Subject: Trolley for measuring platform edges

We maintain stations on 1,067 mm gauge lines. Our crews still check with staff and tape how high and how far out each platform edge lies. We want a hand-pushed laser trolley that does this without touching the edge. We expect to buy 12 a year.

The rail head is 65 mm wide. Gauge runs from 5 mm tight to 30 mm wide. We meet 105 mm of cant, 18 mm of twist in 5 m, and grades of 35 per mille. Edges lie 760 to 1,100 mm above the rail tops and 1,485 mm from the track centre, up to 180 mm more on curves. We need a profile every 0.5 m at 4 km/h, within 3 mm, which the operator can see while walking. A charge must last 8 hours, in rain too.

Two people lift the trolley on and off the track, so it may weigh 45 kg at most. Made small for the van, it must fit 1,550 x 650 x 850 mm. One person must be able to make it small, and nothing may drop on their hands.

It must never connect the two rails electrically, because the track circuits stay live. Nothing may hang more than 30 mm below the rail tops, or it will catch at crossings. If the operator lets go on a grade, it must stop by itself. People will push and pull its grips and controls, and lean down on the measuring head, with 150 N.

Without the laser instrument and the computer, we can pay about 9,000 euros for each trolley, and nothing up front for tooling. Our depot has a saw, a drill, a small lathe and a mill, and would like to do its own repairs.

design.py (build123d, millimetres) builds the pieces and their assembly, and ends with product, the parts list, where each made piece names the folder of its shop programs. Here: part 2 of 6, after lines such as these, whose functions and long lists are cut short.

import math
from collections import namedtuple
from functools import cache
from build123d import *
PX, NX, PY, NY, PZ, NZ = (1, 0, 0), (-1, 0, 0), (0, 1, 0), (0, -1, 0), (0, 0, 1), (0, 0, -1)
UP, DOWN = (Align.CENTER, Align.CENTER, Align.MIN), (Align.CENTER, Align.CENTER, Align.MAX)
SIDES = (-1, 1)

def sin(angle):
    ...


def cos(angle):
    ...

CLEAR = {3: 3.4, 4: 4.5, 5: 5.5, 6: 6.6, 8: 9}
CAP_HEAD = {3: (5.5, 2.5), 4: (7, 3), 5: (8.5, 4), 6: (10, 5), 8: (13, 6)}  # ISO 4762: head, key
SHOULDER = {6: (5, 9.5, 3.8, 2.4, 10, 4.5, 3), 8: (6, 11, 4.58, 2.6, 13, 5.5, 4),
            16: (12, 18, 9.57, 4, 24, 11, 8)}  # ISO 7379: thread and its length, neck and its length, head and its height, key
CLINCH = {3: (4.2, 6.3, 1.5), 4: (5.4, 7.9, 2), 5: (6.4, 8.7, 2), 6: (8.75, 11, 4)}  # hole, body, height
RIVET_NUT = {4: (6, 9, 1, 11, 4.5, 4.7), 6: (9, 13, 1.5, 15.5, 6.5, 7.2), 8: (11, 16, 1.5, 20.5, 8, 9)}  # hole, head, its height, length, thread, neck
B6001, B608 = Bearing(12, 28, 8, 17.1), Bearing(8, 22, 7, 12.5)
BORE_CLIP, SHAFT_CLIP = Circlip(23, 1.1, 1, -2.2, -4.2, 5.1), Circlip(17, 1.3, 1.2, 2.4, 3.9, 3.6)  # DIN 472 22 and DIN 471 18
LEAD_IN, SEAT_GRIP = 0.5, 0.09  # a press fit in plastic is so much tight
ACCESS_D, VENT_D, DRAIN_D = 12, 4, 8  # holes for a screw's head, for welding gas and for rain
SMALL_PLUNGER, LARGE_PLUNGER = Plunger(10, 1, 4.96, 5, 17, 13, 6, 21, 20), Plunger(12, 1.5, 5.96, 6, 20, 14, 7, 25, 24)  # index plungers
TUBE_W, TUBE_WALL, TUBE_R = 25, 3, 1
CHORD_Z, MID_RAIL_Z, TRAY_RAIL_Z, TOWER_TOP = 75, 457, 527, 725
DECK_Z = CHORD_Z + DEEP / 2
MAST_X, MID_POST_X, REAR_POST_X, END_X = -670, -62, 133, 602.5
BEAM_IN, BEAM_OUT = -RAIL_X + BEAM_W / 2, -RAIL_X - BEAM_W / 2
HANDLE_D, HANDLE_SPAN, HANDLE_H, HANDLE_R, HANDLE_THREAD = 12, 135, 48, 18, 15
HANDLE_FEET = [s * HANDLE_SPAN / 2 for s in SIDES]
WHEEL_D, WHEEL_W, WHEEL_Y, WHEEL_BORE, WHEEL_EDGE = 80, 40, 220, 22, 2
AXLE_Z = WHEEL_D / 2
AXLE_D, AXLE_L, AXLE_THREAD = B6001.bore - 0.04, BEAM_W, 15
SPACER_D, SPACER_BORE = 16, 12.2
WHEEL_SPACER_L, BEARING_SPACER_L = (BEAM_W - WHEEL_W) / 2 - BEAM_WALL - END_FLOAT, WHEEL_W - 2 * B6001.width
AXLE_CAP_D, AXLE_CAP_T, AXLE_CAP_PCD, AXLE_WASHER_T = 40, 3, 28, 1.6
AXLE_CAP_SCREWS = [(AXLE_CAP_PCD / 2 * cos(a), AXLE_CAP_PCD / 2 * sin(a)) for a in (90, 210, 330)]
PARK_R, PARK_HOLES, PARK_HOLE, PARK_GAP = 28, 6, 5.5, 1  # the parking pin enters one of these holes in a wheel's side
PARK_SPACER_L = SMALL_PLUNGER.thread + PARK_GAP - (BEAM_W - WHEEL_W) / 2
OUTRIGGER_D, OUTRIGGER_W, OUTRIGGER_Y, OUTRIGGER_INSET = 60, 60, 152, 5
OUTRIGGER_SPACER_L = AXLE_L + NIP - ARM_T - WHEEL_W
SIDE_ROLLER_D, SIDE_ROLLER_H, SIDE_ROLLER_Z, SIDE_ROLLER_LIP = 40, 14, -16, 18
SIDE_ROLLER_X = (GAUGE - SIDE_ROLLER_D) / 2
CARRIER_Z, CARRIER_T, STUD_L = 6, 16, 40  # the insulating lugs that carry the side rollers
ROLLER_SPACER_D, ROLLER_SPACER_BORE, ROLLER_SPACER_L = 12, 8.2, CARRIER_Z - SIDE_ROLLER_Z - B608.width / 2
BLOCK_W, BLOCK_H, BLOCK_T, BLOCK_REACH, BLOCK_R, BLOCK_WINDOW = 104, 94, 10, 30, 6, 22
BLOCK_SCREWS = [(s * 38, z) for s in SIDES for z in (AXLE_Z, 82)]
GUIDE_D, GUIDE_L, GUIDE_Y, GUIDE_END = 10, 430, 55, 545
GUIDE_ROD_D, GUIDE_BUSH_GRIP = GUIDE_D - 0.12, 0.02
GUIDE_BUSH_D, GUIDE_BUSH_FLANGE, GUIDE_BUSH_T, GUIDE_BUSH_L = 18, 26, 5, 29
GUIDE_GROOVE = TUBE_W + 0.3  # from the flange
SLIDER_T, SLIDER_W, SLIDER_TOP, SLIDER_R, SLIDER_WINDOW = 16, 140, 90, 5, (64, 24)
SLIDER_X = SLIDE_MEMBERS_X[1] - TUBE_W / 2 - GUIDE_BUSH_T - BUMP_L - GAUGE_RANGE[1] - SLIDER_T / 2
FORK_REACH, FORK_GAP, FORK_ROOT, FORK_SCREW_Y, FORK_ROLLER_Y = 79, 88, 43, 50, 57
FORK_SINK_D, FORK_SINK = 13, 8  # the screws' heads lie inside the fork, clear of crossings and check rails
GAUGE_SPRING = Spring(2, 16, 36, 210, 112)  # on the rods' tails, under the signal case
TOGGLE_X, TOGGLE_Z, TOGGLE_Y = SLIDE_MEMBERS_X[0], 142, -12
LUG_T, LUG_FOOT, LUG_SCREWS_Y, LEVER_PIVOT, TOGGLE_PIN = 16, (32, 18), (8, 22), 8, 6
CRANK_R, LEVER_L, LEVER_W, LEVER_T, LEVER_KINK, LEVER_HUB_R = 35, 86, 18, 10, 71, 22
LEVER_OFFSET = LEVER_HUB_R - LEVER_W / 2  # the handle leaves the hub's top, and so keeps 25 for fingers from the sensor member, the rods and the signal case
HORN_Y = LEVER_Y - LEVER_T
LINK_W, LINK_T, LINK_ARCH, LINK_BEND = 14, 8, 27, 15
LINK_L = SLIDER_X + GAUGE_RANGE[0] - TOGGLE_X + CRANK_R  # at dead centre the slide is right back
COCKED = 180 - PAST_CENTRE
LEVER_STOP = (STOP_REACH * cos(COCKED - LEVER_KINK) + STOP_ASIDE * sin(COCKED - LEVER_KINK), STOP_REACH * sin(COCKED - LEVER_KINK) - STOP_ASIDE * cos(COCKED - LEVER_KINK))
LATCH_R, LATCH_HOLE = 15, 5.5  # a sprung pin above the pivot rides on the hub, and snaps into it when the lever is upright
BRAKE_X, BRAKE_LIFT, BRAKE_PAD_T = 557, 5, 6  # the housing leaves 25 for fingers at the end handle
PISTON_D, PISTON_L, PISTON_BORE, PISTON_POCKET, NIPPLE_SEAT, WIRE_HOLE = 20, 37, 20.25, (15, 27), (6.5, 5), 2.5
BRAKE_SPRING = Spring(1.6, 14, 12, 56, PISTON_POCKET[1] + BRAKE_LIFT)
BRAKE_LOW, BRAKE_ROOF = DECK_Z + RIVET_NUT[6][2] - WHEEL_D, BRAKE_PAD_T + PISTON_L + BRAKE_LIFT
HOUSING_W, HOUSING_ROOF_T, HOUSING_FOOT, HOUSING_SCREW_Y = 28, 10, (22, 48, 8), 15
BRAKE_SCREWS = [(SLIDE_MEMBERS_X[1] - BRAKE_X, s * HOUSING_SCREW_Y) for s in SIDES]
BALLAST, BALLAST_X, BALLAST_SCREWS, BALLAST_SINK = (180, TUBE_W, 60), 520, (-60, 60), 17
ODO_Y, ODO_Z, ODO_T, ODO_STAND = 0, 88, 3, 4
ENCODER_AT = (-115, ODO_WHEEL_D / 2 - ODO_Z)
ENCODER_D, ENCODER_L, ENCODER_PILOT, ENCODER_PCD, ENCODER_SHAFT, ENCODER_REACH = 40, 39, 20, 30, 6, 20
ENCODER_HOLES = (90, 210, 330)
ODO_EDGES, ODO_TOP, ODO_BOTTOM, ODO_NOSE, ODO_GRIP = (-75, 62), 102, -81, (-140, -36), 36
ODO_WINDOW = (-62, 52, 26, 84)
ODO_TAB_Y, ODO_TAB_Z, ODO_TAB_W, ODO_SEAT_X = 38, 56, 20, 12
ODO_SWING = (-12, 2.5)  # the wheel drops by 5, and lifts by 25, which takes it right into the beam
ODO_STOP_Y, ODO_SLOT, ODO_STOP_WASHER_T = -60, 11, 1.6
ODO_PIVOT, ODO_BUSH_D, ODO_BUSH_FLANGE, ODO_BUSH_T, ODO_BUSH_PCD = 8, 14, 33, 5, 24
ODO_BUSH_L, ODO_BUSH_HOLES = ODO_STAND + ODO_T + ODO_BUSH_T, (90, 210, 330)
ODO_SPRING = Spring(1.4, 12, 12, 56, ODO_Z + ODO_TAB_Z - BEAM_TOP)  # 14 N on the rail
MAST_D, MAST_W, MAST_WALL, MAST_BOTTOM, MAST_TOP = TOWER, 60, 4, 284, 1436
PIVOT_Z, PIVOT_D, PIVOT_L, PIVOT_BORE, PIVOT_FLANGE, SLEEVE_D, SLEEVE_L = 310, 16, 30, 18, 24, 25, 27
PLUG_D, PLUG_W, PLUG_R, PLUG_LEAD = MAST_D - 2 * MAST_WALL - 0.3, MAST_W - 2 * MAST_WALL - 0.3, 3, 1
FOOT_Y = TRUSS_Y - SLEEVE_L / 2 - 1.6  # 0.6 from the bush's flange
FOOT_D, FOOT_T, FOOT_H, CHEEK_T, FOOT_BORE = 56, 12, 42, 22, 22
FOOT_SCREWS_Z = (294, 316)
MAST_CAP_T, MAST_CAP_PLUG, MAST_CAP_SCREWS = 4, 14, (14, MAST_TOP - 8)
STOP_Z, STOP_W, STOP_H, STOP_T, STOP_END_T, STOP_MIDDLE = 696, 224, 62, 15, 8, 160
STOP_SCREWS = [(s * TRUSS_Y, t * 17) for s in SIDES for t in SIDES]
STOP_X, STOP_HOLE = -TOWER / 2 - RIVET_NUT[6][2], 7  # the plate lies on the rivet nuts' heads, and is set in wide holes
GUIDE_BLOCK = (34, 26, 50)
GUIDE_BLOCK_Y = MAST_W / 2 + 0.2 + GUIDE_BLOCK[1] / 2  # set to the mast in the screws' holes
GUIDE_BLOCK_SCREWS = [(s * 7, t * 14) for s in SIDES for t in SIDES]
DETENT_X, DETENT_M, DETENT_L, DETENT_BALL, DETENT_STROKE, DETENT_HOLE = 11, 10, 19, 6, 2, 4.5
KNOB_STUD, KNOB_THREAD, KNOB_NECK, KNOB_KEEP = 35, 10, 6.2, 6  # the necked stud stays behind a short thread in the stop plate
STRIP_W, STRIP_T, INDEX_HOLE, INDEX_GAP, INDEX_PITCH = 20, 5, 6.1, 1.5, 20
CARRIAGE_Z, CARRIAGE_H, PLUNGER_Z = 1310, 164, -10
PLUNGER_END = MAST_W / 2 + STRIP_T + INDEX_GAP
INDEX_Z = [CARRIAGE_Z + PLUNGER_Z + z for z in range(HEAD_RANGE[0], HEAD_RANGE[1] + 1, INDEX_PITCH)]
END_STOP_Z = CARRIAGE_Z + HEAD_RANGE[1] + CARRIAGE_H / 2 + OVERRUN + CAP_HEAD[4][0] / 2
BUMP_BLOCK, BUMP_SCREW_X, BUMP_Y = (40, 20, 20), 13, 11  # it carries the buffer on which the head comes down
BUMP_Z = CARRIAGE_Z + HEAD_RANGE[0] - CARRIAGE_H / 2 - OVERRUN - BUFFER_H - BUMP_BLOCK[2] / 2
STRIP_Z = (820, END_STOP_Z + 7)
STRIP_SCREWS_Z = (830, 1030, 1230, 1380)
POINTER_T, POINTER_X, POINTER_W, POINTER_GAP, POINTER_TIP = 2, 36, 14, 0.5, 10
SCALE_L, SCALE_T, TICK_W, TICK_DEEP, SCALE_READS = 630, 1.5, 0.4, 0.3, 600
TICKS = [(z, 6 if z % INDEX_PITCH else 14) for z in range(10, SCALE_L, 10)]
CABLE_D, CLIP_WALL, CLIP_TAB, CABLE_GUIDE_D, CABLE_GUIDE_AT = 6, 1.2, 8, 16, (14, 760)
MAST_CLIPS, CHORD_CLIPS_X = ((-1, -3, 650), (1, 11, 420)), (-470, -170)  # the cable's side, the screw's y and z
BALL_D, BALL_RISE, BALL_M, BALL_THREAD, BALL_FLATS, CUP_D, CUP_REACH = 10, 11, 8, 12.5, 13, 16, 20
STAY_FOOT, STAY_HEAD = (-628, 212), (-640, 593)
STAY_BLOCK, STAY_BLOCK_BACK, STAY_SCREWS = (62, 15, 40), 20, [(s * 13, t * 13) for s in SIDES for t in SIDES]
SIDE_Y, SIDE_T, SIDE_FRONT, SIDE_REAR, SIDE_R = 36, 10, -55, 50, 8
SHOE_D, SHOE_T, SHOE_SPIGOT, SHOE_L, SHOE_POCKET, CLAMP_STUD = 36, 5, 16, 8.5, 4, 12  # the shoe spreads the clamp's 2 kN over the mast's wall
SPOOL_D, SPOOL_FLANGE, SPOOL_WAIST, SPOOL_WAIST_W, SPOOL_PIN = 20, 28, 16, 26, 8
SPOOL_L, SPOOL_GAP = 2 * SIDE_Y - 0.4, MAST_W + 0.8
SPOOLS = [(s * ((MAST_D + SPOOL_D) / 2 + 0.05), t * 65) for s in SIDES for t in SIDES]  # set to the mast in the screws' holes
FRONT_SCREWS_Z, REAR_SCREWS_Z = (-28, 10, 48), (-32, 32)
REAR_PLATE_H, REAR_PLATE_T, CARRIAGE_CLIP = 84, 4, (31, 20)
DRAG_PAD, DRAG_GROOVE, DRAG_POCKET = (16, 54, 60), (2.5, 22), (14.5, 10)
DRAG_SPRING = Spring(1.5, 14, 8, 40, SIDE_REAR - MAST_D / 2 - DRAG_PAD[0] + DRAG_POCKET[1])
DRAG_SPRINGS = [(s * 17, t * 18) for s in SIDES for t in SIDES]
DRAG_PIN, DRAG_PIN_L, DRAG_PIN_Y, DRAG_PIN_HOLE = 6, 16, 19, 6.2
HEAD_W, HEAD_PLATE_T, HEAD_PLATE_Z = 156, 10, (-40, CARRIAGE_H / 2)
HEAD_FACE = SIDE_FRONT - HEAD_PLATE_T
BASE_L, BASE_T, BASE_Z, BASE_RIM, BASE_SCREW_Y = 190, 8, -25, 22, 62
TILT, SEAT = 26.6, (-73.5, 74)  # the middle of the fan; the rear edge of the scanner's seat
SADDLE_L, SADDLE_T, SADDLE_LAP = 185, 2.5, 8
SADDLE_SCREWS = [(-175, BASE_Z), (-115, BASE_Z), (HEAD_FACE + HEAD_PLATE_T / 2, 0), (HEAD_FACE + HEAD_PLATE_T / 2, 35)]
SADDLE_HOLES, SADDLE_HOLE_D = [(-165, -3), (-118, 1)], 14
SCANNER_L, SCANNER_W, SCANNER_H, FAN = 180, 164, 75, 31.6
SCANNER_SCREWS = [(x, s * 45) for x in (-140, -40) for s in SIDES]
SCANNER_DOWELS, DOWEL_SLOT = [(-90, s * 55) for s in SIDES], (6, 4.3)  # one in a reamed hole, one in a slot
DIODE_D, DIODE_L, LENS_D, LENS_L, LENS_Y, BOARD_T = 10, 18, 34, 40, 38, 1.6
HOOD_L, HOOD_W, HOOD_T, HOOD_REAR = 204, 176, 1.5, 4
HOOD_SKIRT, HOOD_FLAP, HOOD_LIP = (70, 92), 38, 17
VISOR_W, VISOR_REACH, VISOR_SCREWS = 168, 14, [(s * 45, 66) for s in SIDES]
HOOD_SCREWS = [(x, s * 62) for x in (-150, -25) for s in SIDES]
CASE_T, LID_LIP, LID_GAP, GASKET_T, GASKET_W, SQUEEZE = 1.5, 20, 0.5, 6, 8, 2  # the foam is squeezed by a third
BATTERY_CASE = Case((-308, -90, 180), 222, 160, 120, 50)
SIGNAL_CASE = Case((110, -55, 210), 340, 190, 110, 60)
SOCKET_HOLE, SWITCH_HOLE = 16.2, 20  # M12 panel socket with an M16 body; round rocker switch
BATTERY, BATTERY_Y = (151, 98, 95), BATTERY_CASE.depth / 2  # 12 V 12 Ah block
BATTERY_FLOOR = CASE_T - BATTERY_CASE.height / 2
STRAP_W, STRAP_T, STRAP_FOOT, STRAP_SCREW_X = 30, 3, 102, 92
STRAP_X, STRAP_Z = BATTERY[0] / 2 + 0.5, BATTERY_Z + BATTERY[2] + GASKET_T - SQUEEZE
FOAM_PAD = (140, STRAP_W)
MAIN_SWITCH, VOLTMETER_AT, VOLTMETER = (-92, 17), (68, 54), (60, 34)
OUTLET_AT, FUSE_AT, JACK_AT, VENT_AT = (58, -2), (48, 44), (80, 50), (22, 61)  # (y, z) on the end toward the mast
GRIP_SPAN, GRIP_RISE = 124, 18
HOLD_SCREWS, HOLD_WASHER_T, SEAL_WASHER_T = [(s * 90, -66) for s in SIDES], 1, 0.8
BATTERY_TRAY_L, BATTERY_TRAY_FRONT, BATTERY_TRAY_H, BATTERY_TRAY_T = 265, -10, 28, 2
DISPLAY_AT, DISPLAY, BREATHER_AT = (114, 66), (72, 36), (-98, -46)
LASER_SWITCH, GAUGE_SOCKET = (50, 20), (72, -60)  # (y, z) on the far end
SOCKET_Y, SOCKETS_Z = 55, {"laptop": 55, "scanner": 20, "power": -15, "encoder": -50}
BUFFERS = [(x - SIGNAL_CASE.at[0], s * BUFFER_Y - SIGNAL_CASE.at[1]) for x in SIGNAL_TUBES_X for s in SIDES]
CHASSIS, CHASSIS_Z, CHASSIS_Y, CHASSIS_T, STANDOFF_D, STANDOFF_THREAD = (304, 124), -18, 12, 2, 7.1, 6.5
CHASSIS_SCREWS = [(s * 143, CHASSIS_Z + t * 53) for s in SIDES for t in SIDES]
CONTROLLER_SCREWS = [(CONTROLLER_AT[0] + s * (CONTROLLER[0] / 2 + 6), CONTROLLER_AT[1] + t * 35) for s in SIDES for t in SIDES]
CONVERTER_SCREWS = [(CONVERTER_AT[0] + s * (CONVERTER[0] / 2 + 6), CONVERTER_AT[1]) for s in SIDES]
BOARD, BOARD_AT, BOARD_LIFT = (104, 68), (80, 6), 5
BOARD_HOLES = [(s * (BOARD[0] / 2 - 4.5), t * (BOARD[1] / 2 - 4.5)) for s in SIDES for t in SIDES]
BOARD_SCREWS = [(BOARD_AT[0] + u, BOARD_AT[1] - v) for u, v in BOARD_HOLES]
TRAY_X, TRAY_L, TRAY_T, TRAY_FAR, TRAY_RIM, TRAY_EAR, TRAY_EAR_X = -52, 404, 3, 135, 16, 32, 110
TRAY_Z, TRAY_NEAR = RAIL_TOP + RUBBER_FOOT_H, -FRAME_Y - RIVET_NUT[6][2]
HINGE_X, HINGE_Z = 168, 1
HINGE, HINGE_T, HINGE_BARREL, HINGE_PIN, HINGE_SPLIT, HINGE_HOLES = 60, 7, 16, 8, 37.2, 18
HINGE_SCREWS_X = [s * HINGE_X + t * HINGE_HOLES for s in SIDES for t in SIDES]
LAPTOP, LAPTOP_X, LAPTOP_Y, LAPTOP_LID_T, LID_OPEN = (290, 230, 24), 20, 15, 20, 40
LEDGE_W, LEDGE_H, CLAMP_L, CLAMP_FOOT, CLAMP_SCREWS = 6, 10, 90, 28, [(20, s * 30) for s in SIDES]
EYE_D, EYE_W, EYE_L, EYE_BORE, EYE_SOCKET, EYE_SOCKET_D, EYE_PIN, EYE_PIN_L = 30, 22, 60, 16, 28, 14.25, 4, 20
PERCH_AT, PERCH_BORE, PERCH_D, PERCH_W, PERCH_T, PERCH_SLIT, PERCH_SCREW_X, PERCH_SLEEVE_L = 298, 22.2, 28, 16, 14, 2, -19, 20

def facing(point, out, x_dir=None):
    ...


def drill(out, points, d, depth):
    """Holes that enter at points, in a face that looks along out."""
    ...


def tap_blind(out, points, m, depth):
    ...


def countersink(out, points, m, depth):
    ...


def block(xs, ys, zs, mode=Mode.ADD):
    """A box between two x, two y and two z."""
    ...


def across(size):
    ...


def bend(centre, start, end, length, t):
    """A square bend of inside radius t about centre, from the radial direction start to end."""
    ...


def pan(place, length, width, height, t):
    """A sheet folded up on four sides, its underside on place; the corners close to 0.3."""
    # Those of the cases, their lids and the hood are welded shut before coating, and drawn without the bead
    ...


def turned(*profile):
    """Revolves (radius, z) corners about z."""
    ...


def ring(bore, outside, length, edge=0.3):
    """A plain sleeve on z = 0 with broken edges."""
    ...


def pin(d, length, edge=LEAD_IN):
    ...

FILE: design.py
def make_battery_tray():
    """About the point under the battery case's front face."""
    rear = BATTERY_CASE.depth + BATTERY_TRAY_T
    with BuildPart() as tray:
        pan(Location((0, (BATTERY_TRAY_FRONT + rear) / 2, 0)), BATTERY_TRAY_L, rear - BATTERY_TRAY_FRONT, BATTERY_TRAY_H, BATTERY_TRAY_T)
        drill(PY, [(x, rear, BATTERY_CASE.at[2] + z - DECK_Z) for x, z in HOLD_SCREWS], CLEAR[6], BATTERY_TRAY_T)
    return tray.part


def make_handle():
    with BuildPart() as handle:
        with BuildLine(Plane.XZ) as path:
            FilletPolyline((HANDLE_FEET[0], 0), (HANDLE_FEET[0], HANDLE_H), (HANDLE_FEET[1], HANDLE_H), (HANDLE_FEET[1], 0), radius=HANDLE_R)
        with BuildSketch():
            with Locations((HANDLE_FEET[0], 0)):
                Circle(HANDLE_D / 2)
        sweep(path=path.line)
        tap_blind(NZ, [(u, 0, 0) for u in HANDLE_FEET], 6, HANDLE_THREAD)
    return handle.part


# ---- Running gear
def tread(d, width, seats):
    """A wheel on z = 0, with a seat for a 6001 bearing of the given depth at each end."""
    r, seat, bore = d / 2, (B6001.outside - SEAT_GRIP) / 2, WHEEL_BORE / 2
    turned((seat + LEAD_IN, 0), (r - WHEEL_EDGE, 0), (r, WHEEL_EDGE), (r, width - WHEEL_EDGE), (r - WHEEL_EDGE, width), (seat + LEAD_IN, width),
           (seat, width - LEAD_IN), (seat, width - seats[1]), (bore, width - seats[1]), (bore, seats[0]), (seat, seats[0]), (seat, LEAD_IN))


def make_wheel():
    with BuildPart() as wheel:
        tread(WHEEL_D, WHEEL_W, (B6001.width, B6001.width))
        with PolarLocations(PARK_R, PARK_HOLES, start_angle=90):
            Cylinder(PARK_HOLE / 2, WHEEL_W, align=UP, mode=Mode.SUBTRACT)
    return wheel.part


def make_outrigger_roller():
    with BuildPart() as roller:
        tread(OUTRIGGER_D, OUTRIGGER_W, (OUTRIGGER_W - WHEEL_W - OUTRIGGER_INSET + B6001.width, OUTRIGGER_INSET + B6001.width))
    return roller.part


def make_axle():
    with BuildPart() as axle:
        pin(AXLE_D, AXLE_L)
        tap_blind(NZ, [(0, 0, 0)], 6, AXLE_THREAD)
        tap_blind(PZ, [(0, 0, AXLE_L)], 6, AXLE_THREAD)
    return axle.part


def spacer(bore, outside, length):
    with BuildPart() as sleeve:
        ring(bore, outside, length)
    return sleeve.part


def make_wheel_spacer():
    return spacer(SPACER_BORE, SPACER_D, WHEEL_SPACER_L)


def make_bearing_spacer():
    return spacer(SPACER_BORE, SPACER_D, BEARING_SPACER_L)


def make_outrigger_spacer():
    return spacer(SPACER_BORE, SPACER_D, OUTRIGGER_SPACER_L)


def make_roller_spacer():
    return spacer(ROLLER_SPACER_BORE, ROLLER_SPACER_D, ROLLER_SPACER_L)


def make_parking_spacer():
    return spacer(SMALL_PLUNGER.m + 0.2, SPACER_D, PARK_SPACER_L)


def make_axle_cap():
    with BuildPart() as cap:
        with BuildSketch():
            Circle(AXLE_CAP_D / 2)
            Circle(CLEAR[6] / 2, mode=Mode.SUBTRACT)
            with Locations(*AXLE_CAP_SCREWS):
                Circle(CLEAR[4] / 2, mode=Mode.SUBTRACT)
        extrude(amount=AXLE_CAP_T)
    return cap.part


def make_side_roller():
    """About its middle; its 608 bearing lies between the lip on top and a circlip."""
    r, h, seat, lip = SIDE_ROLLER_D / 2, SIDE_ROLLER_H / 2, (B608.outside - SEAT_GRIP) / 2, SIDE_ROLLER_LIP / 2
    with BuildPart() as roller:
        turned((seat + LEAD_IN, -h), (r - 1, -h), (r, 1 - h), (r, h - 1), (r - 1, h), (lip, h), (lip, B608.width / 2), (seat, B608.width / 2), (seat, LEAD_IN - h))
        drill(PZ, [(0, 0, -B608.width / 2)], BORE_CLIP.groove, BORE_CLIP.slot)
    return roller.part


def make_roller_block():
    """On the beam's inboard wall, about the point of the rail top under the axle."""
    with BuildPart() as carrier:
        with BuildSketch(Plane.YZ):
            with Locations((0, CARRIER_Z + BLOCK_H / 2)):
                RectangleRounded(BLOCK_W, BLOCK_H, BLOCK_R)
        extrude(amount=BLOCK_REACH)
        block((BLOCK_T, BLOCK_REACH), across(BLOCK_W), (CARRIER_Z + CARRIER_T, CARRIER_Z + BLOCK_H), Mode.SUBTRACT)
        drill(PX, [(BLOCK_T, y, z) for y, z in BLOCK_SCREWS], CLEAR[5], BLOCK_T)
        drill(PX, [(BLOCK_T, 0, z) for z in (AXLE_Z, AXLE_Z + PARK_R)], BLOCK_WINDOW, BLOCK_T)
        drill(NZ, [(-SIDE_ROLLER_X - BEAM_IN, 0, CARRIER_Z)], B608.bore, CARRIER_T)
    return carrier.part


# ---- Gauge slide
def make_slider():
    low, w, horn = CARRIER_Z + CARRIER_T, SLIDER_W / 2, HORN_Y
    top = TOGGLE_Z + SLIDER_T / 2
    with BuildPart() as slider:
        with BuildSketch(Plane.YZ) as outline:
            Polygon((-w, low), (w, low), (w, SLIDER_TOP), (horn + SLIDER_T, SLIDER_TOP), (horn + SLIDER_T, top), (horn, top),
                    (horn, SLIDER_TOP), (-w, SLIDER_TOP), align=None)
            fillet(outline.vertices().filter_by(lambda v: v.Y < top), SLIDER_R)
            with Locations((0, low + SLIDER_WINDOW[1])):
                SlotOverall(*SLIDER_WINDOW, mode=Mode.SUBTRACT)
        extrude(amount=SLIDER_T / 2, both=True)
        drill(PX, [(SLIDER_T / 2, s * GUIDE_Y, CHORD_Z) for s in SIDES], GUIDE_D, SLIDER_T)
        drill(PZ, [(0, s * GUIDE_Y, SLIDER_TOP) for s in SIDES], 5, SLIDER_TOP - CHORD_Z)
        tap_blind(NZ, [(0, s * FORK_SCREW_Y, low) for s in SIDES], 6, 18)
        drill(NY, [(0, horn, TOGGLE_Z)], SHOULDER[TOGGLE_PIN][0], SLIDER_T)
    return slider.part


def make_roller_fork():
    """Reaches round the far wheel, and insulates the sprung rollers from the slider."""
    back, w, gap = -SLIDER_T / 2 - 4, SLIDER_W / 2, FORK_GAP / 2
    with BuildPart() as fork:
        with BuildSketch() as outline:
            Polygon((back, -w), (FORK_REACH, -w), (FORK_REACH, -gap), (FORK_ROOT, -gap), (FORK_ROOT, gap), (FORK_REACH, gap), (FORK_REACH, w), (back, w), align=None)
            fillet(outline.vertices(), 8)
        extrude(amount=CARRIER_T)
        drill(PZ, [(0, s * FORK_SCREW_Y, CARRIER_T) for s in SIDES], CLEAR[6], CARRIER_T)
        drill(NZ, [(0, s * FORK_SCREW_Y, 0) for s in SIDES], FORK_SINK_D, FORK_SINK)
        drill(PZ, [(SIDE_ROLLER_X - SLIDER_X, s * FORK_ROLLER_Y, CARRIER_T) for s in SIDES], B608.bore, CARRIER_T)
    return fork.part


def make_guide_rod():
    with BuildPart() as rod:
        pin(GUIDE_ROD_D, GUIDE_L)
    return rod.part


def flanged(bore, outside, flange, thick, length):
    """A bush whose flange stands on z = 0 and whose body goes down into its seat."""
    a, b = bore / 2, outside / 2
    turned((a, -length), (b - LEAD_IN, -length), (b, LEAD_IN - length), (b, 0), (flange / 2, 0), (flange / 2, thick), (a + 0.3, thick), (a, thick - 0.3))


def make_guide_bush():
    with BuildPart() as bush:
        flanged(GUIDE_D, GUIDE_BUSH_D + GUIDE_BUSH_GRIP, GUIDE_BUSH_FLANGE, GUIDE_BUSH_T, GUIDE_BUSH_L)
        with BuildSketch(Plane.XY.offset(-GUIDE_GROOVE)):  # for its circlip
            Circle(GUIDE_BUSH_FLANGE / 2)
            Circle(SHAFT_CLIP.groove / 2, mode=Mode.SUBTRACT)
        extrude(amount=-SHAFT_CLIP.slot, mode=Mode.SUBTRACT)
    return bush.part


def coil(size):
    with BuildPart() as spring:
        Cylinder(size.outer / 2, size.fitted, align=UP)
        Cylinder(size.outer / 2 - size.wire, size.fitted, align=UP, mode=Mode.SUBTRACT)
    return spring.part


def make_gauge_spring():
    return coil(GAUGE_SPRING)


def make_lever_lug():
    """About the lever's pivot; its foot is screwed onto the sensor member."""
    foot, w, (wide, high) = DECK_Z - TOGGLE_Z, TUBE_W / 2, LUG_FOOT
    x, z = (v + 8 for v in LEVER_STOP)
    with BuildPart() as lug:
        with BuildSketch(Plane.XZ) as outline:
            Polygon((-w, foot), (w, foot), (w, w / 2), (x, z - w), (x, z), (-w, z), align=None)
            fillet(outline.vertices().filter_by(lambda v: v.Y > foot + 1), 7)
        extrude(amount=-wide)
        block((-w, x), (LUG_T, wide), (foot + high, z), Mode.SUBTRACT)
        drill(NY, [(0, 0, 0)], SHOULDER[LEVER_PIVOT][0], LUG_T)
        drill(NY, [(LEVER_STOP[0], 0, LEVER_STOP[1])], 6, LUG_T)
        drill(NY, [(0, 0, LATCH_R)], SMALL_PLUNGER.m, LUG_T)
        tap_blind(NZ, [(0, y, foot) for y in LUG_SCREWS_Y], 6, 11)
    return lug.part


def make_release_lever():
    """About its pivot, the crank along +x."""
    with BuildPart() as lever:
        with BuildSketch() as outline:
            Circle(LEVER_HUB_R)
            with Locations((CRANK_R / 2, 0)):
                SlotCenterToCenter(CRANK_R, LEVER_W)
            with Locations(Rot(0, 0, -LEVER_KINK) * Pos(0, -LEVER_OFFSET)):
                Rectangle(LEVER_L, LEVER_W, align=(Align.MIN, Align.CENTER))
                with Locations((LEVER_L, 0)):
                    Circle(LEVER_W / 2)
            fillet(outline.vertices().filter_by(lambda v: abs(math.hypot(v.X, v.Y) - LEVER_HUB_R) < 0.01 and v.X > 0), 5)
            Circle(LEVER_PIVOT / 2, mode=Mode.SUBTRACT)
            with Locations((CRANK_R, 0)):
                Circle(SHOULDER[TOGGLE_PIN][0] / 2, mode=Mode.SUBTRACT)
            with PolarLocations(LATCH_R, 1, start_angle=90 - COCKED):
                Circle(LATCH_HOLE / 2, mode=Mode.SUBTRACT)
        extrude(amount=LEVER_T)
    return lever.part


def make_toggle_link():
    """About the crank pin; the arch goes round the lever's pivot, past dead centre."""
    with BuildPart() as link:
        with BuildSketch():
            with BuildLine() as middle:
                FilletPolyline((0, 0), (LINK_L / 2, -LINK_ARCH), (LINK_L, 0), radius=LINK_BEND)
            SlotArc(middle.wire(), LINK_W)
            with Locations((0, 0), (LINK_L, 0)):
                Circle(TOGGLE_PIN / 2, mode=Mode.SUBTRACT)
        extrude(amount=LINK_T)
    return link.part


# ---- Brake
def make_brake_housing():
    """Its foot lies on the slide member's rivet nuts; the piston's bore opens downward, over the wheel."""
    (length, wide, thick), w, x = HOUSING_FOOT, HOUSING_W / 2, BRAKE_SCREWS[0][0]
    with BuildPart() as housing:
        with BuildSketch(Plane.XY.offset(BRAKE_LOW)) as foot:
            half = [(x - length / 2, wide / 2), (x + length / 2, wide / 2), (w, w)]
            Polygon(*[(u, -v) for u, v in half], *reversed(half), align=None)
            fillet(foot.vertices(), 7)
        extrude(amount=thick)
        with BuildSketch(Plane.XY.offset(BRAKE_LOW)):
            RectangleRounded(HOUSING_W, HOUSING_W, 7)
        extrude(amount=BRAKE_ROOF + HOUSING_ROOF_T - BRAKE_LOW)
        drill(NZ, [(0, 0, BRAKE_LOW)], PISTON_BORE, BRAKE_ROOF - BRAKE_LOW)
        drill(NZ, [(0, 0, BRAKE_ROOF)], 6, HOUSING_ROOF_T)
        drill(NZ, [(u, v, BRAKE_LOW) for u, v in BRAKE_SCREWS], CLEAR[6], thick)
    return housing.part


def make_brake_piston():
    """The spring stands in its pocket; the wire's nipple seats under the pocket's floor."""
    with BuildPart() as piston:
        Cylinder(PISTON_D / 2, PISTON_L, align=UP)
        drill(PZ, [(0, 0, PISTON_L)], *PISTON_POCKET)
        drill(NZ, [(0, 0, 0)], *NIPPLE_SEAT)
        drill(NZ, [(0, 0, 0)], WIRE_HOLE, PISTON_L)
    return piston.part


def make_brake_pad():
    with BuildPart() as pad:
        with BuildSketch():
            Circle(PISTON_D / 2)
            Circle(NIPPLE_SEAT[0] / 2, mode=Mode.SUBTRACT)
        extrude(amount=BRAKE_PAD_T)
    return pad.part


def make_brake_spring():
    return coil(BRAKE_SPRING)


def make_perch_sleeve():
    return spacer(EYE_SOCKET_D, PERCH_BORE, PERCH_SLEEVE_L)


def make_ballast():
    """A flat bar on edge; its underside lies on the chord's rivet nuts."""
    length, wide, high = BALLAST
    with BuildPart() as bar:
        block(across(length), across(wide), (0, high))
        chamfer(bar.edges().group_by(Axis.Z)[-1], 1)
        drill(PZ, [(u, 0, high) for u in BALLAST_SCREWS], CLEAR[6], high)
        drill(PZ, [(u, 0, high) for u in BALLAST_SCREWS], ACCESS_D, BALLAST_SINK)
    return bar.part


# ---- Odometer
def encoder_screws(x):
    return [(x, ENCODER_AT[0] + ENCODER_PCD / 2 * cos(a), ENCODER_AT[1] + ENCODER_PCD / 2 * sin(a)) for a in ENCODER_HOLES]


def bush_screws(x):
    return [(x, ODO_BUSH_PCD / 2 * cos(a), ODO_BUSH_PCD / 2 * sin(a)) for a in ODO_BUSH_HOLES]


def make_odometer_arm():
    """About the pivot on the beam's outboard wall."""
    t, inner, outer, (y0, y1) = ODO_T, -ODO_STAND, -ODO_STAND - ODO_T, ODO_EDGES
    left, right, sill, head = ODO_WINDOW
    tab = (ODO_TAB_Y - ODO_TAB_W / 2, ODO_TAB_Y + ODO_TAB_W / 2)
    with BuildPart() as arm:
        with BuildSketch(Plane.YZ.offset(outer)) as outline:
            Polygon((y0, ODO_TOP - 2 * t), (y0, ODO_BUSH_D), ODO_NOSE, (ODO_NOSE[0], ODO_BOTTOM), (ENCODER_AT[0] + ENCODER_D / 2, ODO_BOTTOM), (y1, 0),
                    (y1, ODO_TOP - 2 * t), align=None)
            fillet(outline.vertices().filter_by(lambda v: v.Y < sill), 20)
            with BuildLine(mode=Mode.PRIVATE) as swing:  # the slot's ends meet the stop screw's head
                play = math.degrees((ODO_SLOT - CAP_HEAD[6][0]) / 2 / -ODO_STOP_Y)
                CenterArc((0, 0), -ODO_STOP_Y, 180 - ODO_SWING[1] + play, ODO_SWING[1] - ODO_SWING[0] - 2 * play)
            SlotArc(swing.wire(), ODO_SLOT, mode=Mode.SUBTRACT)
            with Locations(((left + right) / 2, (sill + head) / 2)):
                RectangleRounded(right - left, head - sill, 2, mode=Mode.SUBTRACT)
        extrude(amount=t)
        # The grip bar on top, and the tab that the spring lifts
        bend((outer - t, (y0 + y1) / 2, ODO_TOP - 2 * t), PX, PZ, y1 - y0, t)
        block((outer - ODO_GRIP, outer - t), ODO_EDGES, (ODO_TOP - t, ODO_TOP))
        block((outer, inner), tab, (sill, ODO_TAB_Z - t))
        bend((inner + t, ODO_TAB_Y, ODO_TAB_Z - t), NX, PZ, ODO_TAB_W, t)
        block((inner + t, ODO_SEAT_X + 8), tab, (ODO_TAB_Z, ODO_TAB_Z + t))
        fillet(arm.edges().filter_by(Axis.Z).group_by(Axis.X)[0] + arm.edges().filter_by(Axis.Z).group_by(Axis.X)[-1], 5)
        drill(NZ, [(ODO_SEAT_X, ODO_TAB_Y, ODO_TAB_Z)], CLEAR[5], t)
        drill(PX, [(inner, 0, 0)], ODO_BUSH_D, t)
        drill(PX, bush_screws(inner), CLEAR[4], t)
        drill(PX, [(inner, *ENCODER_AT)], ENCODER_PILOT + 0.3, t)
        drill(PX, encoder_screws(inner), CLEAR[3], t)
    return arm.part


def make_odometer_bush():
    """Its flange is screwed to the arm's outer face, z = 0; its body stands the arm off the beam."""
    with BuildPart() as bush:
        flanged(ODO_PIVOT, ODO_BUSH_D - 0.04, ODO_BUSH_FLANGE, ODO_BUSH_T, ODO_BUSH_L - ODO_BUSH_T - 0.1)
        drill(PZ, [(y, z, ODO_BUSH_T) for x, y, z in bush_screws(0)], 4, ODO_BUSH_T)
    return bush.part


def make_odometer_spring():
    return coil(ODO_SPRING)


# ---- Mast; the tube, its foot and its cap have their origin on its axis
def make_mast():
    def wall(s, spots):
        return [(x, s * MAST_W / 2, z - MAST_BOTTOM) for x, z in spots]

    with BuildPart() as mast:
        with BuildSketch():
            RectangleRounded(MAST_D, MAST_W, TUBE_R)
            Rectangle(MAST_D - 2 * MAST_WALL, MAST_W - 2 * MAST_WALL, mode=Mode.SUBTRACT)
        extrude(amount=MAST_TOP - MAST_BOTTOM)
        for s in SIDES:
            drill((s, 0, 0), [(s * MAST_D / 2, 0, z - MAST_BOTTOM) for z in FOOT_SCREWS_Z], CLEAR[6], MAST_WALL)
            countersink((0, s, 0), wall(s, [(t * MAST_CAP_SCREWS[0], MAST_CAP_SCREWS[1]) for t in SIDES]), 4, MAST_WALL)  # flush, for the carriage to pass
            drill((0, s, 0), wall(s, [(STOP_X + DETENT_X, STOP_Z)]), DETENT_HOLE, MAST_WALL)
        drill(PY, wall(1, [(0, z) for z in (END_STOP_Z, *STRIP_SCREWS_Z)]), 4, MAST_WALL)
        drill(PY, wall(1, [(s * BUMP_SCREW_X, BUMP_Z) for s in SIDES] + [(x, STAY_HEAD[1] + z) for x, z in STAY_SCREWS]), 5, MAST_WALL)
        drill(NX, [(-MAST_D / 2, 0, STOP_Z - MAST_BOTTOM)], RIVET_NUT[8][0], MAST_WALL)
        drill(PX, [(MAST_D / 2, y, z - MAST_BOTTOM) for s, y, z in MAST_CLIPS], 4, MAST_WALL)  # for cable clips
        drill(NY, wall(-1, [CABLE_GUIDE_AT]), 4, MAST_WALL)
    return mast.part


def make_mast_foot():
    """The mast's end stands on z = 0, between the two pivot cheeks."""
    thread, length = SHOULDER[PIVOT_D][:2]
    with BuildPart() as foot:
        with BuildSketch():
            RectangleRounded(FOOT_D, 2 * FOOT_Y, 4)
        extrude(amount=-FOOT_T)
        with BuildSketch():
            RectangleRounded(FOOT_D, 2 * FOOT_Y, 4)
            Rectangle(FOOT_D, 2 * (FOOT_Y - CHEEK_T), mode=Mode.SUBTRACT)
            RectangleRounded(PLUG_D, PLUG_W, PLUG_R)
        extrude(amount=FOOT_H)
        chamfer(foot.edges().group_by(Axis.Z)[-1], PLUG_LEAD)
        drill(PZ, [(0, 0, FOOT_H)], FOOT_BORE, FOOT_H + FOOT_T)  # drains the mast
        for s in SIDES:
            drill((0, s, 0), [(0, s * FOOT_Y, PIVOT_Z - MAST_BOTTOM)], thread, CHEEK_T)
            drill((s, 0, 0), [(s * PLUG_D / 2, 0, z - MAST_BOTTOM) for z in FOOT_SCREWS_Z], 6, PLUG_D / 2)
    return foot.part


def make_mast_cap():
    with BuildPart() as cap:
        with BuildSketch():
            RectangleRounded(MAST_D, MAST_W, 2)
        extrude(amount=MAST_CAP_T)
        with BuildSketch():
            RectangleRounded(PLUG_D, PLUG_W, PLUG_R)
        extrude(amount=-MAST_CAP_PLUG)
        chamfer(cap.edges().group_by(Axis.Z)[0], PLUG_LEAD)
        for s in SIDES:
            tap_blind((0, s, 0), [(t * MAST_CAP_SCREWS[0], s * PLUG_W / 2, MAST_CAP_SCREWS[1] - MAST_TOP) for t in SIDES], 4, 9)
    return cap.part


def make_index_strip():
    """Along y from its lower end."""
    with BuildPart() as strip:
        with BuildSketch():
            RectangleRounded(STRIP_W, STRIP_Z[1] - STRIP_Z[0], 2, align=(Align.CENTER, Align.MIN))
        extrude(amount=STRIP_T)
        drill(PZ, [(0, z - STRIP_Z[0], STRIP_T) for z in INDEX_Z], INDEX_HOLE, STRIP_T)
        drill(PZ, [(0, END_STOP_Z - STRIP_Z[0], STRIP_T)], CLEAR[4], STRIP_T)
        countersink(PZ, [(0, z - STRIP_Z[0], STRIP_T) for z in STRIP_SCREWS_Z], 4, STRIP_T)
    return strip.part


def make_height_scale():
    with BuildPart() as rule:
        with BuildSketch():
            RectangleRounded(STRIP_W, SCALE_L, 2, align=(Align.CENTER, Align.MIN))
        extrude(amount=SCALE_T)
        with BuildSketch(Plane.XY.offset(SCALE_T)):
            for length in {length for y, length in TICKS}:
                with Locations(*[(0, y) for y, tick in TICKS if tick == length]):
                    Rectangle(length, TICK_W)
        extrude(amount=-TICK_DEEP, mode=Mode.SUBTRACT)
    return rule.part


def make_buffer_block():
    """Its face y = 0 lies on the mast."""
    length, depth, high = BUMP_BLOCK
    with BuildPart() as seat:
        block(across(length), (0, depth), across(high))
        drill(PY, [(s * BUMP_SCREW_X, depth, 0) for s in SIDES], CLEAR[5], depth)
        drill(PZ, [(0, BUMP_Y, high / 2)], 6, high)
    return seat.part


def make_stay_block():
    """Its face y = 0 lies on the mast; its end carries the gas spring's upper stud."""
    length, thick, high = STAY_BLOCK
    with BuildPart() as seat:
        block((-STAY_BLOCK_BACK, length - STAY_BLOCK_BACK), (0, thick), across(high))
        countersink(PY, [(x, thick, z) for x, z in STAY_SCREWS], 5, thick)
        drill(PY, [(STAY_HEAD[0] - MAST_X, thick, 0)], BALL_M, thick)
    return seat.part


def guide_screws(x):
    return [(x, s * GUIDE_BLOCK_Y + y, z) for s in SIDES for y, z in GUIDE_BLOCK_SCREWS]


def make_stop_plate():
    """Its face x = 0 bears on the heads of the rivet nuts in the uprights and in the mast."""
    with BuildPart() as plate:
        with BuildSketch(Plane.YZ):
            RectangleRounded(STOP_W, STOP_H, 3)
        extrude(amount=-STOP_T)
        for s in SIDES:
            block((-STOP_T, -STOP_END_T), (s * STOP_MIDDLE / 2, s * STOP_W / 2), across(STOP_H), Mode.SUBTRACT)
        drill(PX, [(0, y, z) for y, z in STOP_SCREWS], STOP_HOLE, STOP_T)
        drill(PX, [(0, 0, 0)], 8, STOP_T)
        drill(PX, [(0, 0, 0)], CLEAR[8], STOP_T - KNOB_KEEP)
        drill(PX, guide_screws(0), CLEAR[5], STOP_T)
    return plate.part


def guide_block_outline():
    length, width = GUIDE_BLOCK[:2]
    return [(0, -width / 2), (length - 14, -width / 2), (length, 5 - width / 2), (length, width / 2), (0, width / 2)]


def make_guide_block():
    with BuildPart() as guide:
        with BuildSketch():
            Polygon(*guide_block_outline(), align=None)
        extrude(amount=GUIDE_BLOCK[2] / 2, both=True)
        tap_blind(NX, [(0, y, z) for y, z in GUIDE_BLOCK_SCREWS], 5, 17)
        drill(PY, [(DETENT_X, GUIDE_BLOCK[1] / 2, 0)], DETENT_M, GUIDE_BLOCK[1])
    return guide.part

# ---- Carriage and head; their origin is the carriage's middle
def side_plate(thread):
    with BuildPart() as plate:
        with BuildSketch(Plane.XZ):
            with Locations(((SIDE_FRONT + SIDE_REAR) / 2, 0)):
                RectangleRounded(SIDE_REAR - SIDE_FRONT, CARRIAGE_H, SIDE_R)
            with Locations(*SPOOLS):
                Circle(CLEAR[5] / 2, mode=Mode.SUBTRACT)
            with Locations((0, PLUNGER_Z)):
                Circle(thread / 2, mode=Mode.SUBTRACT)
        extrude(amount=SIDE_T / 2, both=True)
        tap_blind(NX, [(SIDE_FRONT, 0, z) for z in FRONT_SCREWS_Z], 4, 12)
        tap_blind(PX, [(SIDE_REAR, 0, z) for z in REAR_SCREWS_Z], 4, 9)
        tap_blind(PZ, [(POINTER_X, 0, CARRIAGE_H / 2)], 4, 8)
    return plate.part


def make_plunger_plate():
    return side_plate(LARGE_PLUNGER.m)


def make_plunger_spacer():
    return spacer(LARGE_PLUNGER.m + 0.2, 18, PLUNGER_END + LARGE_PLUNGER.thread - SIDE_Y - SIDE_T)


def make_clamp_plate():
    with BuildPart() as plate:
        add(side_plate(6))
        drill(PY, [(0, SIDE_T / 2, PLUNGER_Z)], SHOE_SPIGOT, SHOE_POCKET)
        drill(PY, [(CARRIAGE_CLIP[0], SIDE_T / 2, CARRIAGE_CLIP[1])], 4, SIDE_T)
    return plate.part


def make_clamp_shoe():
    """Its face z = 0 lies on the mast; the spigot rides in the clamp plate."""
    r, spigot = SHOE_D / 2, SHOE_SPIGOT / 2 - 0.1
    with BuildPart() as shoe:
        turned((0, 0), (r - 1, 0), (r, 1), (r, SHOE_T), (spigot, SHOE_T), (spigot, SHOE_L - LEAD_IN), (spigot - LEAD_IN, SHOE_L), (0, SHOE_L))
    return shoe.part


def side_screws(x, heights):
    return [(x, s * (SIDE_Y + SIDE_T / 2), z) for s in SIDES for z in heights]


def make_rear_plate():
    with BuildPart() as plate:
        with BuildSketch(Plane.YZ):
            RectangleRounded(2 * (SIDE_Y + SIDE_T) + 6, REAR_PLATE_H, 4)
        extrude(amount=REAR_PLATE_T)
        drill(NX, side_screws(0, REAR_SCREWS_Z), CLEAR[4], REAR_PLATE_T)
        drill(NX, [(0, s * DRAG_PIN_Y, 0) for s in SIDES], DRAG_PIN_HOLE, REAR_PLATE_T)
    return plate.part


def make_drag_pad():
    """Its face x = 0 rubs on the mast, each side of the scale."""
    thick, wide, high = DRAG_PAD
    with BuildPart() as pad:
        with BuildSketch(Plane.YZ):
            RectangleRounded(wide, high, 4)
        extrude(amount=thick)
        block((0, DRAG_GROOVE[0]), across(DRAG_GROOVE[1]), across(high), Mode.SUBTRACT)
        drill(PX, [(thick, y, z) for y, z in DRAG_SPRINGS], *DRAG_POCKET)
        drill(PX, [(thick, s * DRAG_PIN_Y, 0) for s in SIDES], SHOULDER[DRAG_PIN][0], thick)
    return pad.part


def make_drag_spring():
    return coil(DRAG_SPRING)


def make_height_pointer():
    """Lies across the side plates' top edges; its tongue reaches to the scale."""
    y, tongue = SIDE_Y + SIDE_T / 2, MAST_D / 2 + SCALE_T + POINTER_GAP
    with BuildPart() as pointer:
        with BuildSketch():
            with Locations((POINTER_X, 0)):
                RectangleRounded(POINTER_W, 2 * y + SIDE_T, 3)
                with Locations(*[(0, s * y) for s in SIDES]):
                    Circle(CLEAR[4] / 2, mode=Mode.SUBTRACT)
            Polygon((tongue, -POINTER_TIP / 2), (POINTER_X, -2 * POINTER_TIP), (POINTER_X, 2 * POINTER_TIP), (tongue, POINTER_TIP / 2), align=None)
        extrude(amount=POINTER_T)
    return pointer.part


def make_carriage_roller():
    """A spool about its middle: the treads run on the mast, the flanges guide it, the waist clears the scale."""
    half = [(SPOOL_WAIST / 2, SPOOL_WAIST_W / 2), (SPOOL_D / 2, SPOOL_WAIST_W / 2), (SPOOL_D / 2, SPOOL_GAP / 2), (SPOOL_FLANGE / 2, SPOOL_GAP / 2),
            (SPOOL_FLANGE / 2, SPOOL_L / 2 - LEAD_IN), (SPOOL_FLANGE / 2 - LEAD_IN, SPOOL_L / 2), (SPOOL_PIN / 2, SPOOL_L / 2)]
    with BuildPart() as roller:
        turned(*half, *[(r, -z) for r, z in reversed(half)])
    return roller.part


def make_roller_pin():
    with BuildPart() as axle:
        pin(SPOOL_PIN - 0.08, 2 * SIDE_Y, 0.3)
        tap_blind(NZ, [(0, 0, 0)], 5, 10)
        tap_blind(PZ, [(0, 0, 2 * SIDE_Y)], 5, 10)
    return axle.part


def make_head_plate():
    low, high = HEAD_PLATE_Z
    with BuildPart() as plate:
        with BuildSketch(Plane.YZ):
            with Locations((0, (low + high) / 2)):
                RectangleRounded(HEAD_W, high - low, 4)
        extrude(amount=HEAD_PLATE_T)
        drill(NX, side_screws(0, FRONT_SCREWS_Z) + [(0, s * BASE_SCREW_Y, BASE_Z) for s in SIDES], CLEAR[4], HEAD_PLATE_T)
        drill(NX, side_screws(0, FRONT_SCREWS_Z), 8, 4.5)  # the heads lie sunk, clear of the base plate
        for s in SIDES:
            tap_blind((0, s, 0), [(x - HEAD_FACE, s * HEAD_W / 2, z) for x, z in SADDLE_SCREWS[2:]], 4, 9)
    return plate.part


def make_head_base():
    """Reaches out along -x from the head plate."""
    with BuildPart() as base:
        with BuildSketch():
            with Locations((-BASE_L / 2, 0)):
                RectangleRounded(BASE_L, HEAD_W, 4)
                RectangleRounded(BASE_L - 2 * BASE_RIM, HEAD_W - 2 * BASE_RIM, 12, mode=Mode.SUBTRACT)
        extrude(amount=BASE_T / 2, both=True)
        tap_blind(PX, [(0, s * BASE_SCREW_Y, 0) for s in SIDES], 4, 12)
        for s in SIDES:
            tap_blind((0, s, 0), [(x - HEAD_FACE, s * HEAD_W / 2, 0) for x, z in SADDLE_SCREWS[:2]], 4, 9)
    return base.part


SEAT_PLACE = Location((SEAT[0], 0, SEAT[1]), (0, -TILT, 0))


def make_saddle():
    """The tilted seat of the scanner, with a five-cornered cheek folded down on each side."""
    t = SADDLE_T
    front, rear = [(p.X, p.Z) for p in ((SEAT_PLACE * Pos(x, 0, -2 * t)).position for x in (-SADDLE_L, 0))]
    back, low = SADDLE_SCREWS[-1][0] + SADDLE_LAP, BASE_Z - SADDLE_LAP
    with BuildPart() as saddle:
        with Locations(SEAT_PLACE):
            block((-SADDLE_L, 0), across(HEAD_W - 2 * t), (-t, 0))
            for s in SIDES:
                bend((-SADDLE_L / 2, s * (HEAD_W / 2 - t), -2 * t), PZ, (0, s, 0), SADDLE_L, t)
            drill(PZ, [(x, y, 0) for x, y in SCANNER_SCREWS], CLEAR[5], t)
            drill(PZ, [(*SCANNER_DOWELS[0], 0)], 4, t)
        with BuildSketch(Plane(SEAT_PLACE)):
            with Locations(SCANNER_DOWELS[1]):
                SlotOverall(*DOWEL_SLOT, rotation=90)
        extrude(amount=-t, mode=Mode.SUBTRACT)
        with BuildSketch(Plane.XZ.offset(HEAD_W / 2), Plane.XZ.offset(-HEAD_W / 2 - t)) as cheek:
            Polygon(front, (front[0], low), (back, low), (back, rear[1] - 10), rear, align=None)
            fillet(cheek.vertices().group_by(Axis.Y)[0], 3)
            with Locations(*SADDLE_SCREWS):
                Circle(CLEAR[4] / 2, mode=Mode.SUBTRACT)
            with Locations(*SADDLE_HOLES):
                Circle(SADDLE_HOLE_D / 2, mode=Mode.SUBTRACT)
        extrude(amount=t)
    return saddle.part


def make_rain_hood():
    """About the rear edge of the scanner's seat."""
    t, top, front = HOOD_T, SCANNER_H + HOOD_T, HOOD_REAR - HOOD_L
    with BuildPart() as hood:
        pan(facing((HOOD_REAR - HOOD_L / 2, 0, top), NZ, PX), HOOD_L, HOOD_W, HOOD_SKIRT[1], t)
        block((front, front + t), across(HOOD_W - 2 * t), (top - HOOD_SKIRT[1], top - HOOD_LIP), Mode.SUBTRACT)
        block((HOOD_REAR - t, HOOD_REAR), across(HOOD_W - 2 * t), (top - HOOD_SKIRT[1], top - HOOD_FLAP), Mode.SUBTRACT)
        with BuildSketch(Plane.XZ):
            Polygon((front, top - HOOD_SKIRT[0]), (front, top - HOOD_SKIRT[1]), (HOOD_REAR, top - HOOD_SKIRT[1]), align=None)
        extrude(amount=HOOD_W, both=True, mode=Mode.SUBTRACT)
        drill(PZ, [(x, y, top) for x, y in HOOD_SCREWS], CLEAR[4], t)
        drill(NX, [(front, y, z) for y, z in VISOR_SCREWS], CLINCH[4][0], t)
    return hood.part


def make_visor():
    """Its face x = 0 lies on the hood's lip; the peak shades the window."""
    t, top = HOOD_T, SCANNER_H + HOOD_T
    with BuildPart() as visor:
        block((-t, 0), across(VISOR_W), (top - HOOD_LIP, top - 2 * t))
        bend((-2 * t, 0, top - 2 * t), PX, PZ, VISOR_W, t)
        block((-VISOR_REACH, -2 * t), across(VISOR_W), (top - t, top))
        fillet(visor.edges().filter_by(Axis.Z).group_by(Axis.X)[0], 4)
        drill(PX, [(0, y, z) for y, z in VISOR_SCREWS], CLEAR[4], t)
    return visor.part


# ---- Cases; the origin is the middle of the front face
def rim_y(case):
    return case.depth - CASE_T - GASKET_T + SQUEEZE


def lid_screws(case, s, x):
    """At the end s of a case, x out from that end's outer face."""
    return [(s * (case.length / 2 + x), case.depth - 12.5, t * case.screw_z) for t in SIDES]


def tub(case):
    pan(facing((0, 0, 0), PY, PX), case.length, case.height, rim_y(case), CASE_T)
    for s in SIDES:
        drill((s, 0, 0), lid_screws(case, s, 0), CLINCH[4][0], CASE_T)


def lid(case):
    over = CASE_T + LID_GAP
    pan(facing((0, case.depth, 0), NY, PX), case.length + 2 * over, case.height + 2 * over, LID_LIP, CASE_T)
    for s in SIDES:
        drill((s, 0, 0), lid_screws(case, s, over), CLEAR[4], CASE_T)


def meter_cutout(at, bezel):
    with Locations((at[0], CASE_T / 2, at[1])):
        Box(bezel[0] - 4, CASE_T, bezel[1] - 4, mode=Mode.SUBTRACT)


def gasket(case):
    """Fills the lid out to its lip; the case's rim sinks into it."""
    length, height = case.length + 2 * LID_GAP, case.height + 2 * LID_GAP
    with BuildPart() as seal:
        with BuildSketch():
            RectangleRounded(length, height, 2)
            RectangleRounded(length - 2 * GASKET_W, height - 2 * GASKET_W, 2, mode=Mode.SUBTRACT)
        extrude(amount=GASKET_T)
    return seal.part


def make_battery_case():
    case = BATTERY_CASE
    with BuildPart() as box:
        tub(case)
        meter_cutout(VOLTMETER_AT, VOLTMETER)
        drill(NY, [(MAIN_SWITCH[0], 0, MAIN_SWITCH[1])], SWITCH_HOLE, CASE_T)
        for spot, d in ((OUTLET_AT, SOCKET_HOLE), (FUSE_AT, 12.2), (VENT_AT, 12.2), (JACK_AT, 8.2)):
            drill(NX, [(-case.length / 2, *spot)], d, CASE_T)
        drill(PZ, [(s * GRIP_SPAN / 2, BATTERY_Y, case.height / 2) for s in SIDES], CLINCH[5][0], CASE_T)
        drill(NZ, [(s * STRAP_SCREW_X, BATTERY_Y, -case.height / 2) for s in SIDES], CLEAR[4], CASE_T)
    return box.part


def make_battery_lid():
    with BuildPart() as cover:
        lid(BATTERY_CASE)
        drill(PY, [(x, BATTERY_CASE.depth, z) for x, z in HOLD_SCREWS], CLINCH[5][0], CASE_T)
    return cover.part


def make_battery_gasket():
    return gasket(BATTERY_CASE)


def make_battery_strap():
    t, floor = STRAP_T, BATTERY_FLOOR
    with BuildPart() as strap:
        block(across(2 * (STRAP_X - t)), across(STRAP_W), (STRAP_Z, STRAP_Z + t))
        for s in SIDES:
            bend((s * (STRAP_X - t), 0, STRAP_Z - t), PZ, (s, 0, 0), STRAP_W, t)
            block((s * STRAP_X, s * (STRAP_X + t)), across(STRAP_W), (floor + 2 * t, STRAP_Z - t))
            bend((s * (STRAP_X + 2 * t), 0, floor + 2 * t), NZ, (-s, 0, 0), STRAP_W, t)
            block((s * (STRAP_X + 2 * t), s * STRAP_FOOT), across(STRAP_W), (floor, floor + t))
        drill(NZ, [(s * STRAP_SCREW_X, 0, floor) for s in SIDES], CLINCH[4][0], t)
    return strap.part


def make_foam_pad():
    with BuildPart() as pad:
        with BuildSketch():
            RectangleRounded(*FOAM_PAD, 2)
        extrude(amount=GASKET_T)
    return pad.part


def make_signal_case():
    case = SIGNAL_CASE
    with BuildPart() as box:
        tub(case)
        meter_cutout(DISPLAY_AT, DISPLAY)
        drill(NY, [(BREATHER_AT[0], 0, BREATHER_AT[1])], SOCKET_HOLE, CASE_T)
        drill(NY, [(x, 0, z) for x, z in CHASSIS_SCREWS], STANDOFF_D, CASE_T)
        drill(NX, [(-case.length / 2, SOCKET_Y, z) for z in SOCKETS_Z.values()], SOCKET_HOLE, CASE_T)
        drill(PX, [(case.length / 2, *GAUGE_SOCKET)], SOCKET_HOLE, CASE_T)
        drill(PX, [(case.length / 2, *LASER_SWITCH)], SWITCH_HOLE, CASE_T)
        drill(NZ, [(x, y, -case.height / 2) for x, y in BUFFERS], CLINCH[6][0], CASE_T)
    return box.part


def make_signal_lid():
    with BuildPart() as cover:
        lid(SIGNAL_CASE)
    return cover.part


def make_signal_gasket():
    return gasket(SIGNAL_CASE)


def make_chassis():
    with BuildPart() as chassis:
        with BuildSketch(Plane.XZ):
            with Locations((0, CHASSIS_Z)):
                RectangleRounded(*CHASSIS, 4)
            for spots, d in ((CHASSIS_SCREWS, CLEAR[4]), (CONTROLLER_SCREWS + CONVERTER_SCREWS, CLINCH[4][0]), (BOARD_SCREWS, CLINCH[3][0])):
                with Locations(*spots):
                    Circle(d / 2, mode=Mode.SUBTRACT)
        extrude(amount=-CHASSIS_T)
    return chassis.part


def make_counter_board():
    with BuildPart() as board:
        with BuildSketch():
            Rectangle(*BOARD)
            with Locations(*BOARD_HOLES):
                Circle(1.6, mode=Mode.SUBTRACT)
        extrude(amount=BOARD_T)
    return board.part


# ---- Laptop tray and push rod
def clamp_screws(z):
    return [(LAPTOP_X + s * (LAPTOP[0] / 2 + x), LAPTOP_Y + y, z) for s in SIDES for x, y in CLAMP_SCREWS]


def make_laptop_tray():
    t, inside = TRAY_T, TRAY_NEAR + TRAY_T
    with BuildPart() as tray:
        pan(Location((0, (TRAY_NEAR + TRAY_FAR) / 2, 0)), TRAY_L, TRAY_FAR - TRAY_NEAR, TRAY_EAR, t)
        block(across(TRAY_L), (inside, TRAY_FAR), (TRAY_RIM, TRAY_EAR), Mode.SUBTRACT)  # only the hinges' ears stand high
        block(across(2 * TRAY_EAR_X), (TRAY_NEAR, inside), (TRAY_RIM, TRAY_EAR), Mode.SUBTRACT)
        drill(NY, [(x, TRAY_NEAR, HINGE_Z + HINGE_HOLES) for x in HINGE_SCREWS_X], CLINCH[6][0], t)
        drill(NZ, clamp_screws(0), CLINCH[4][0], t)
    return tray.part
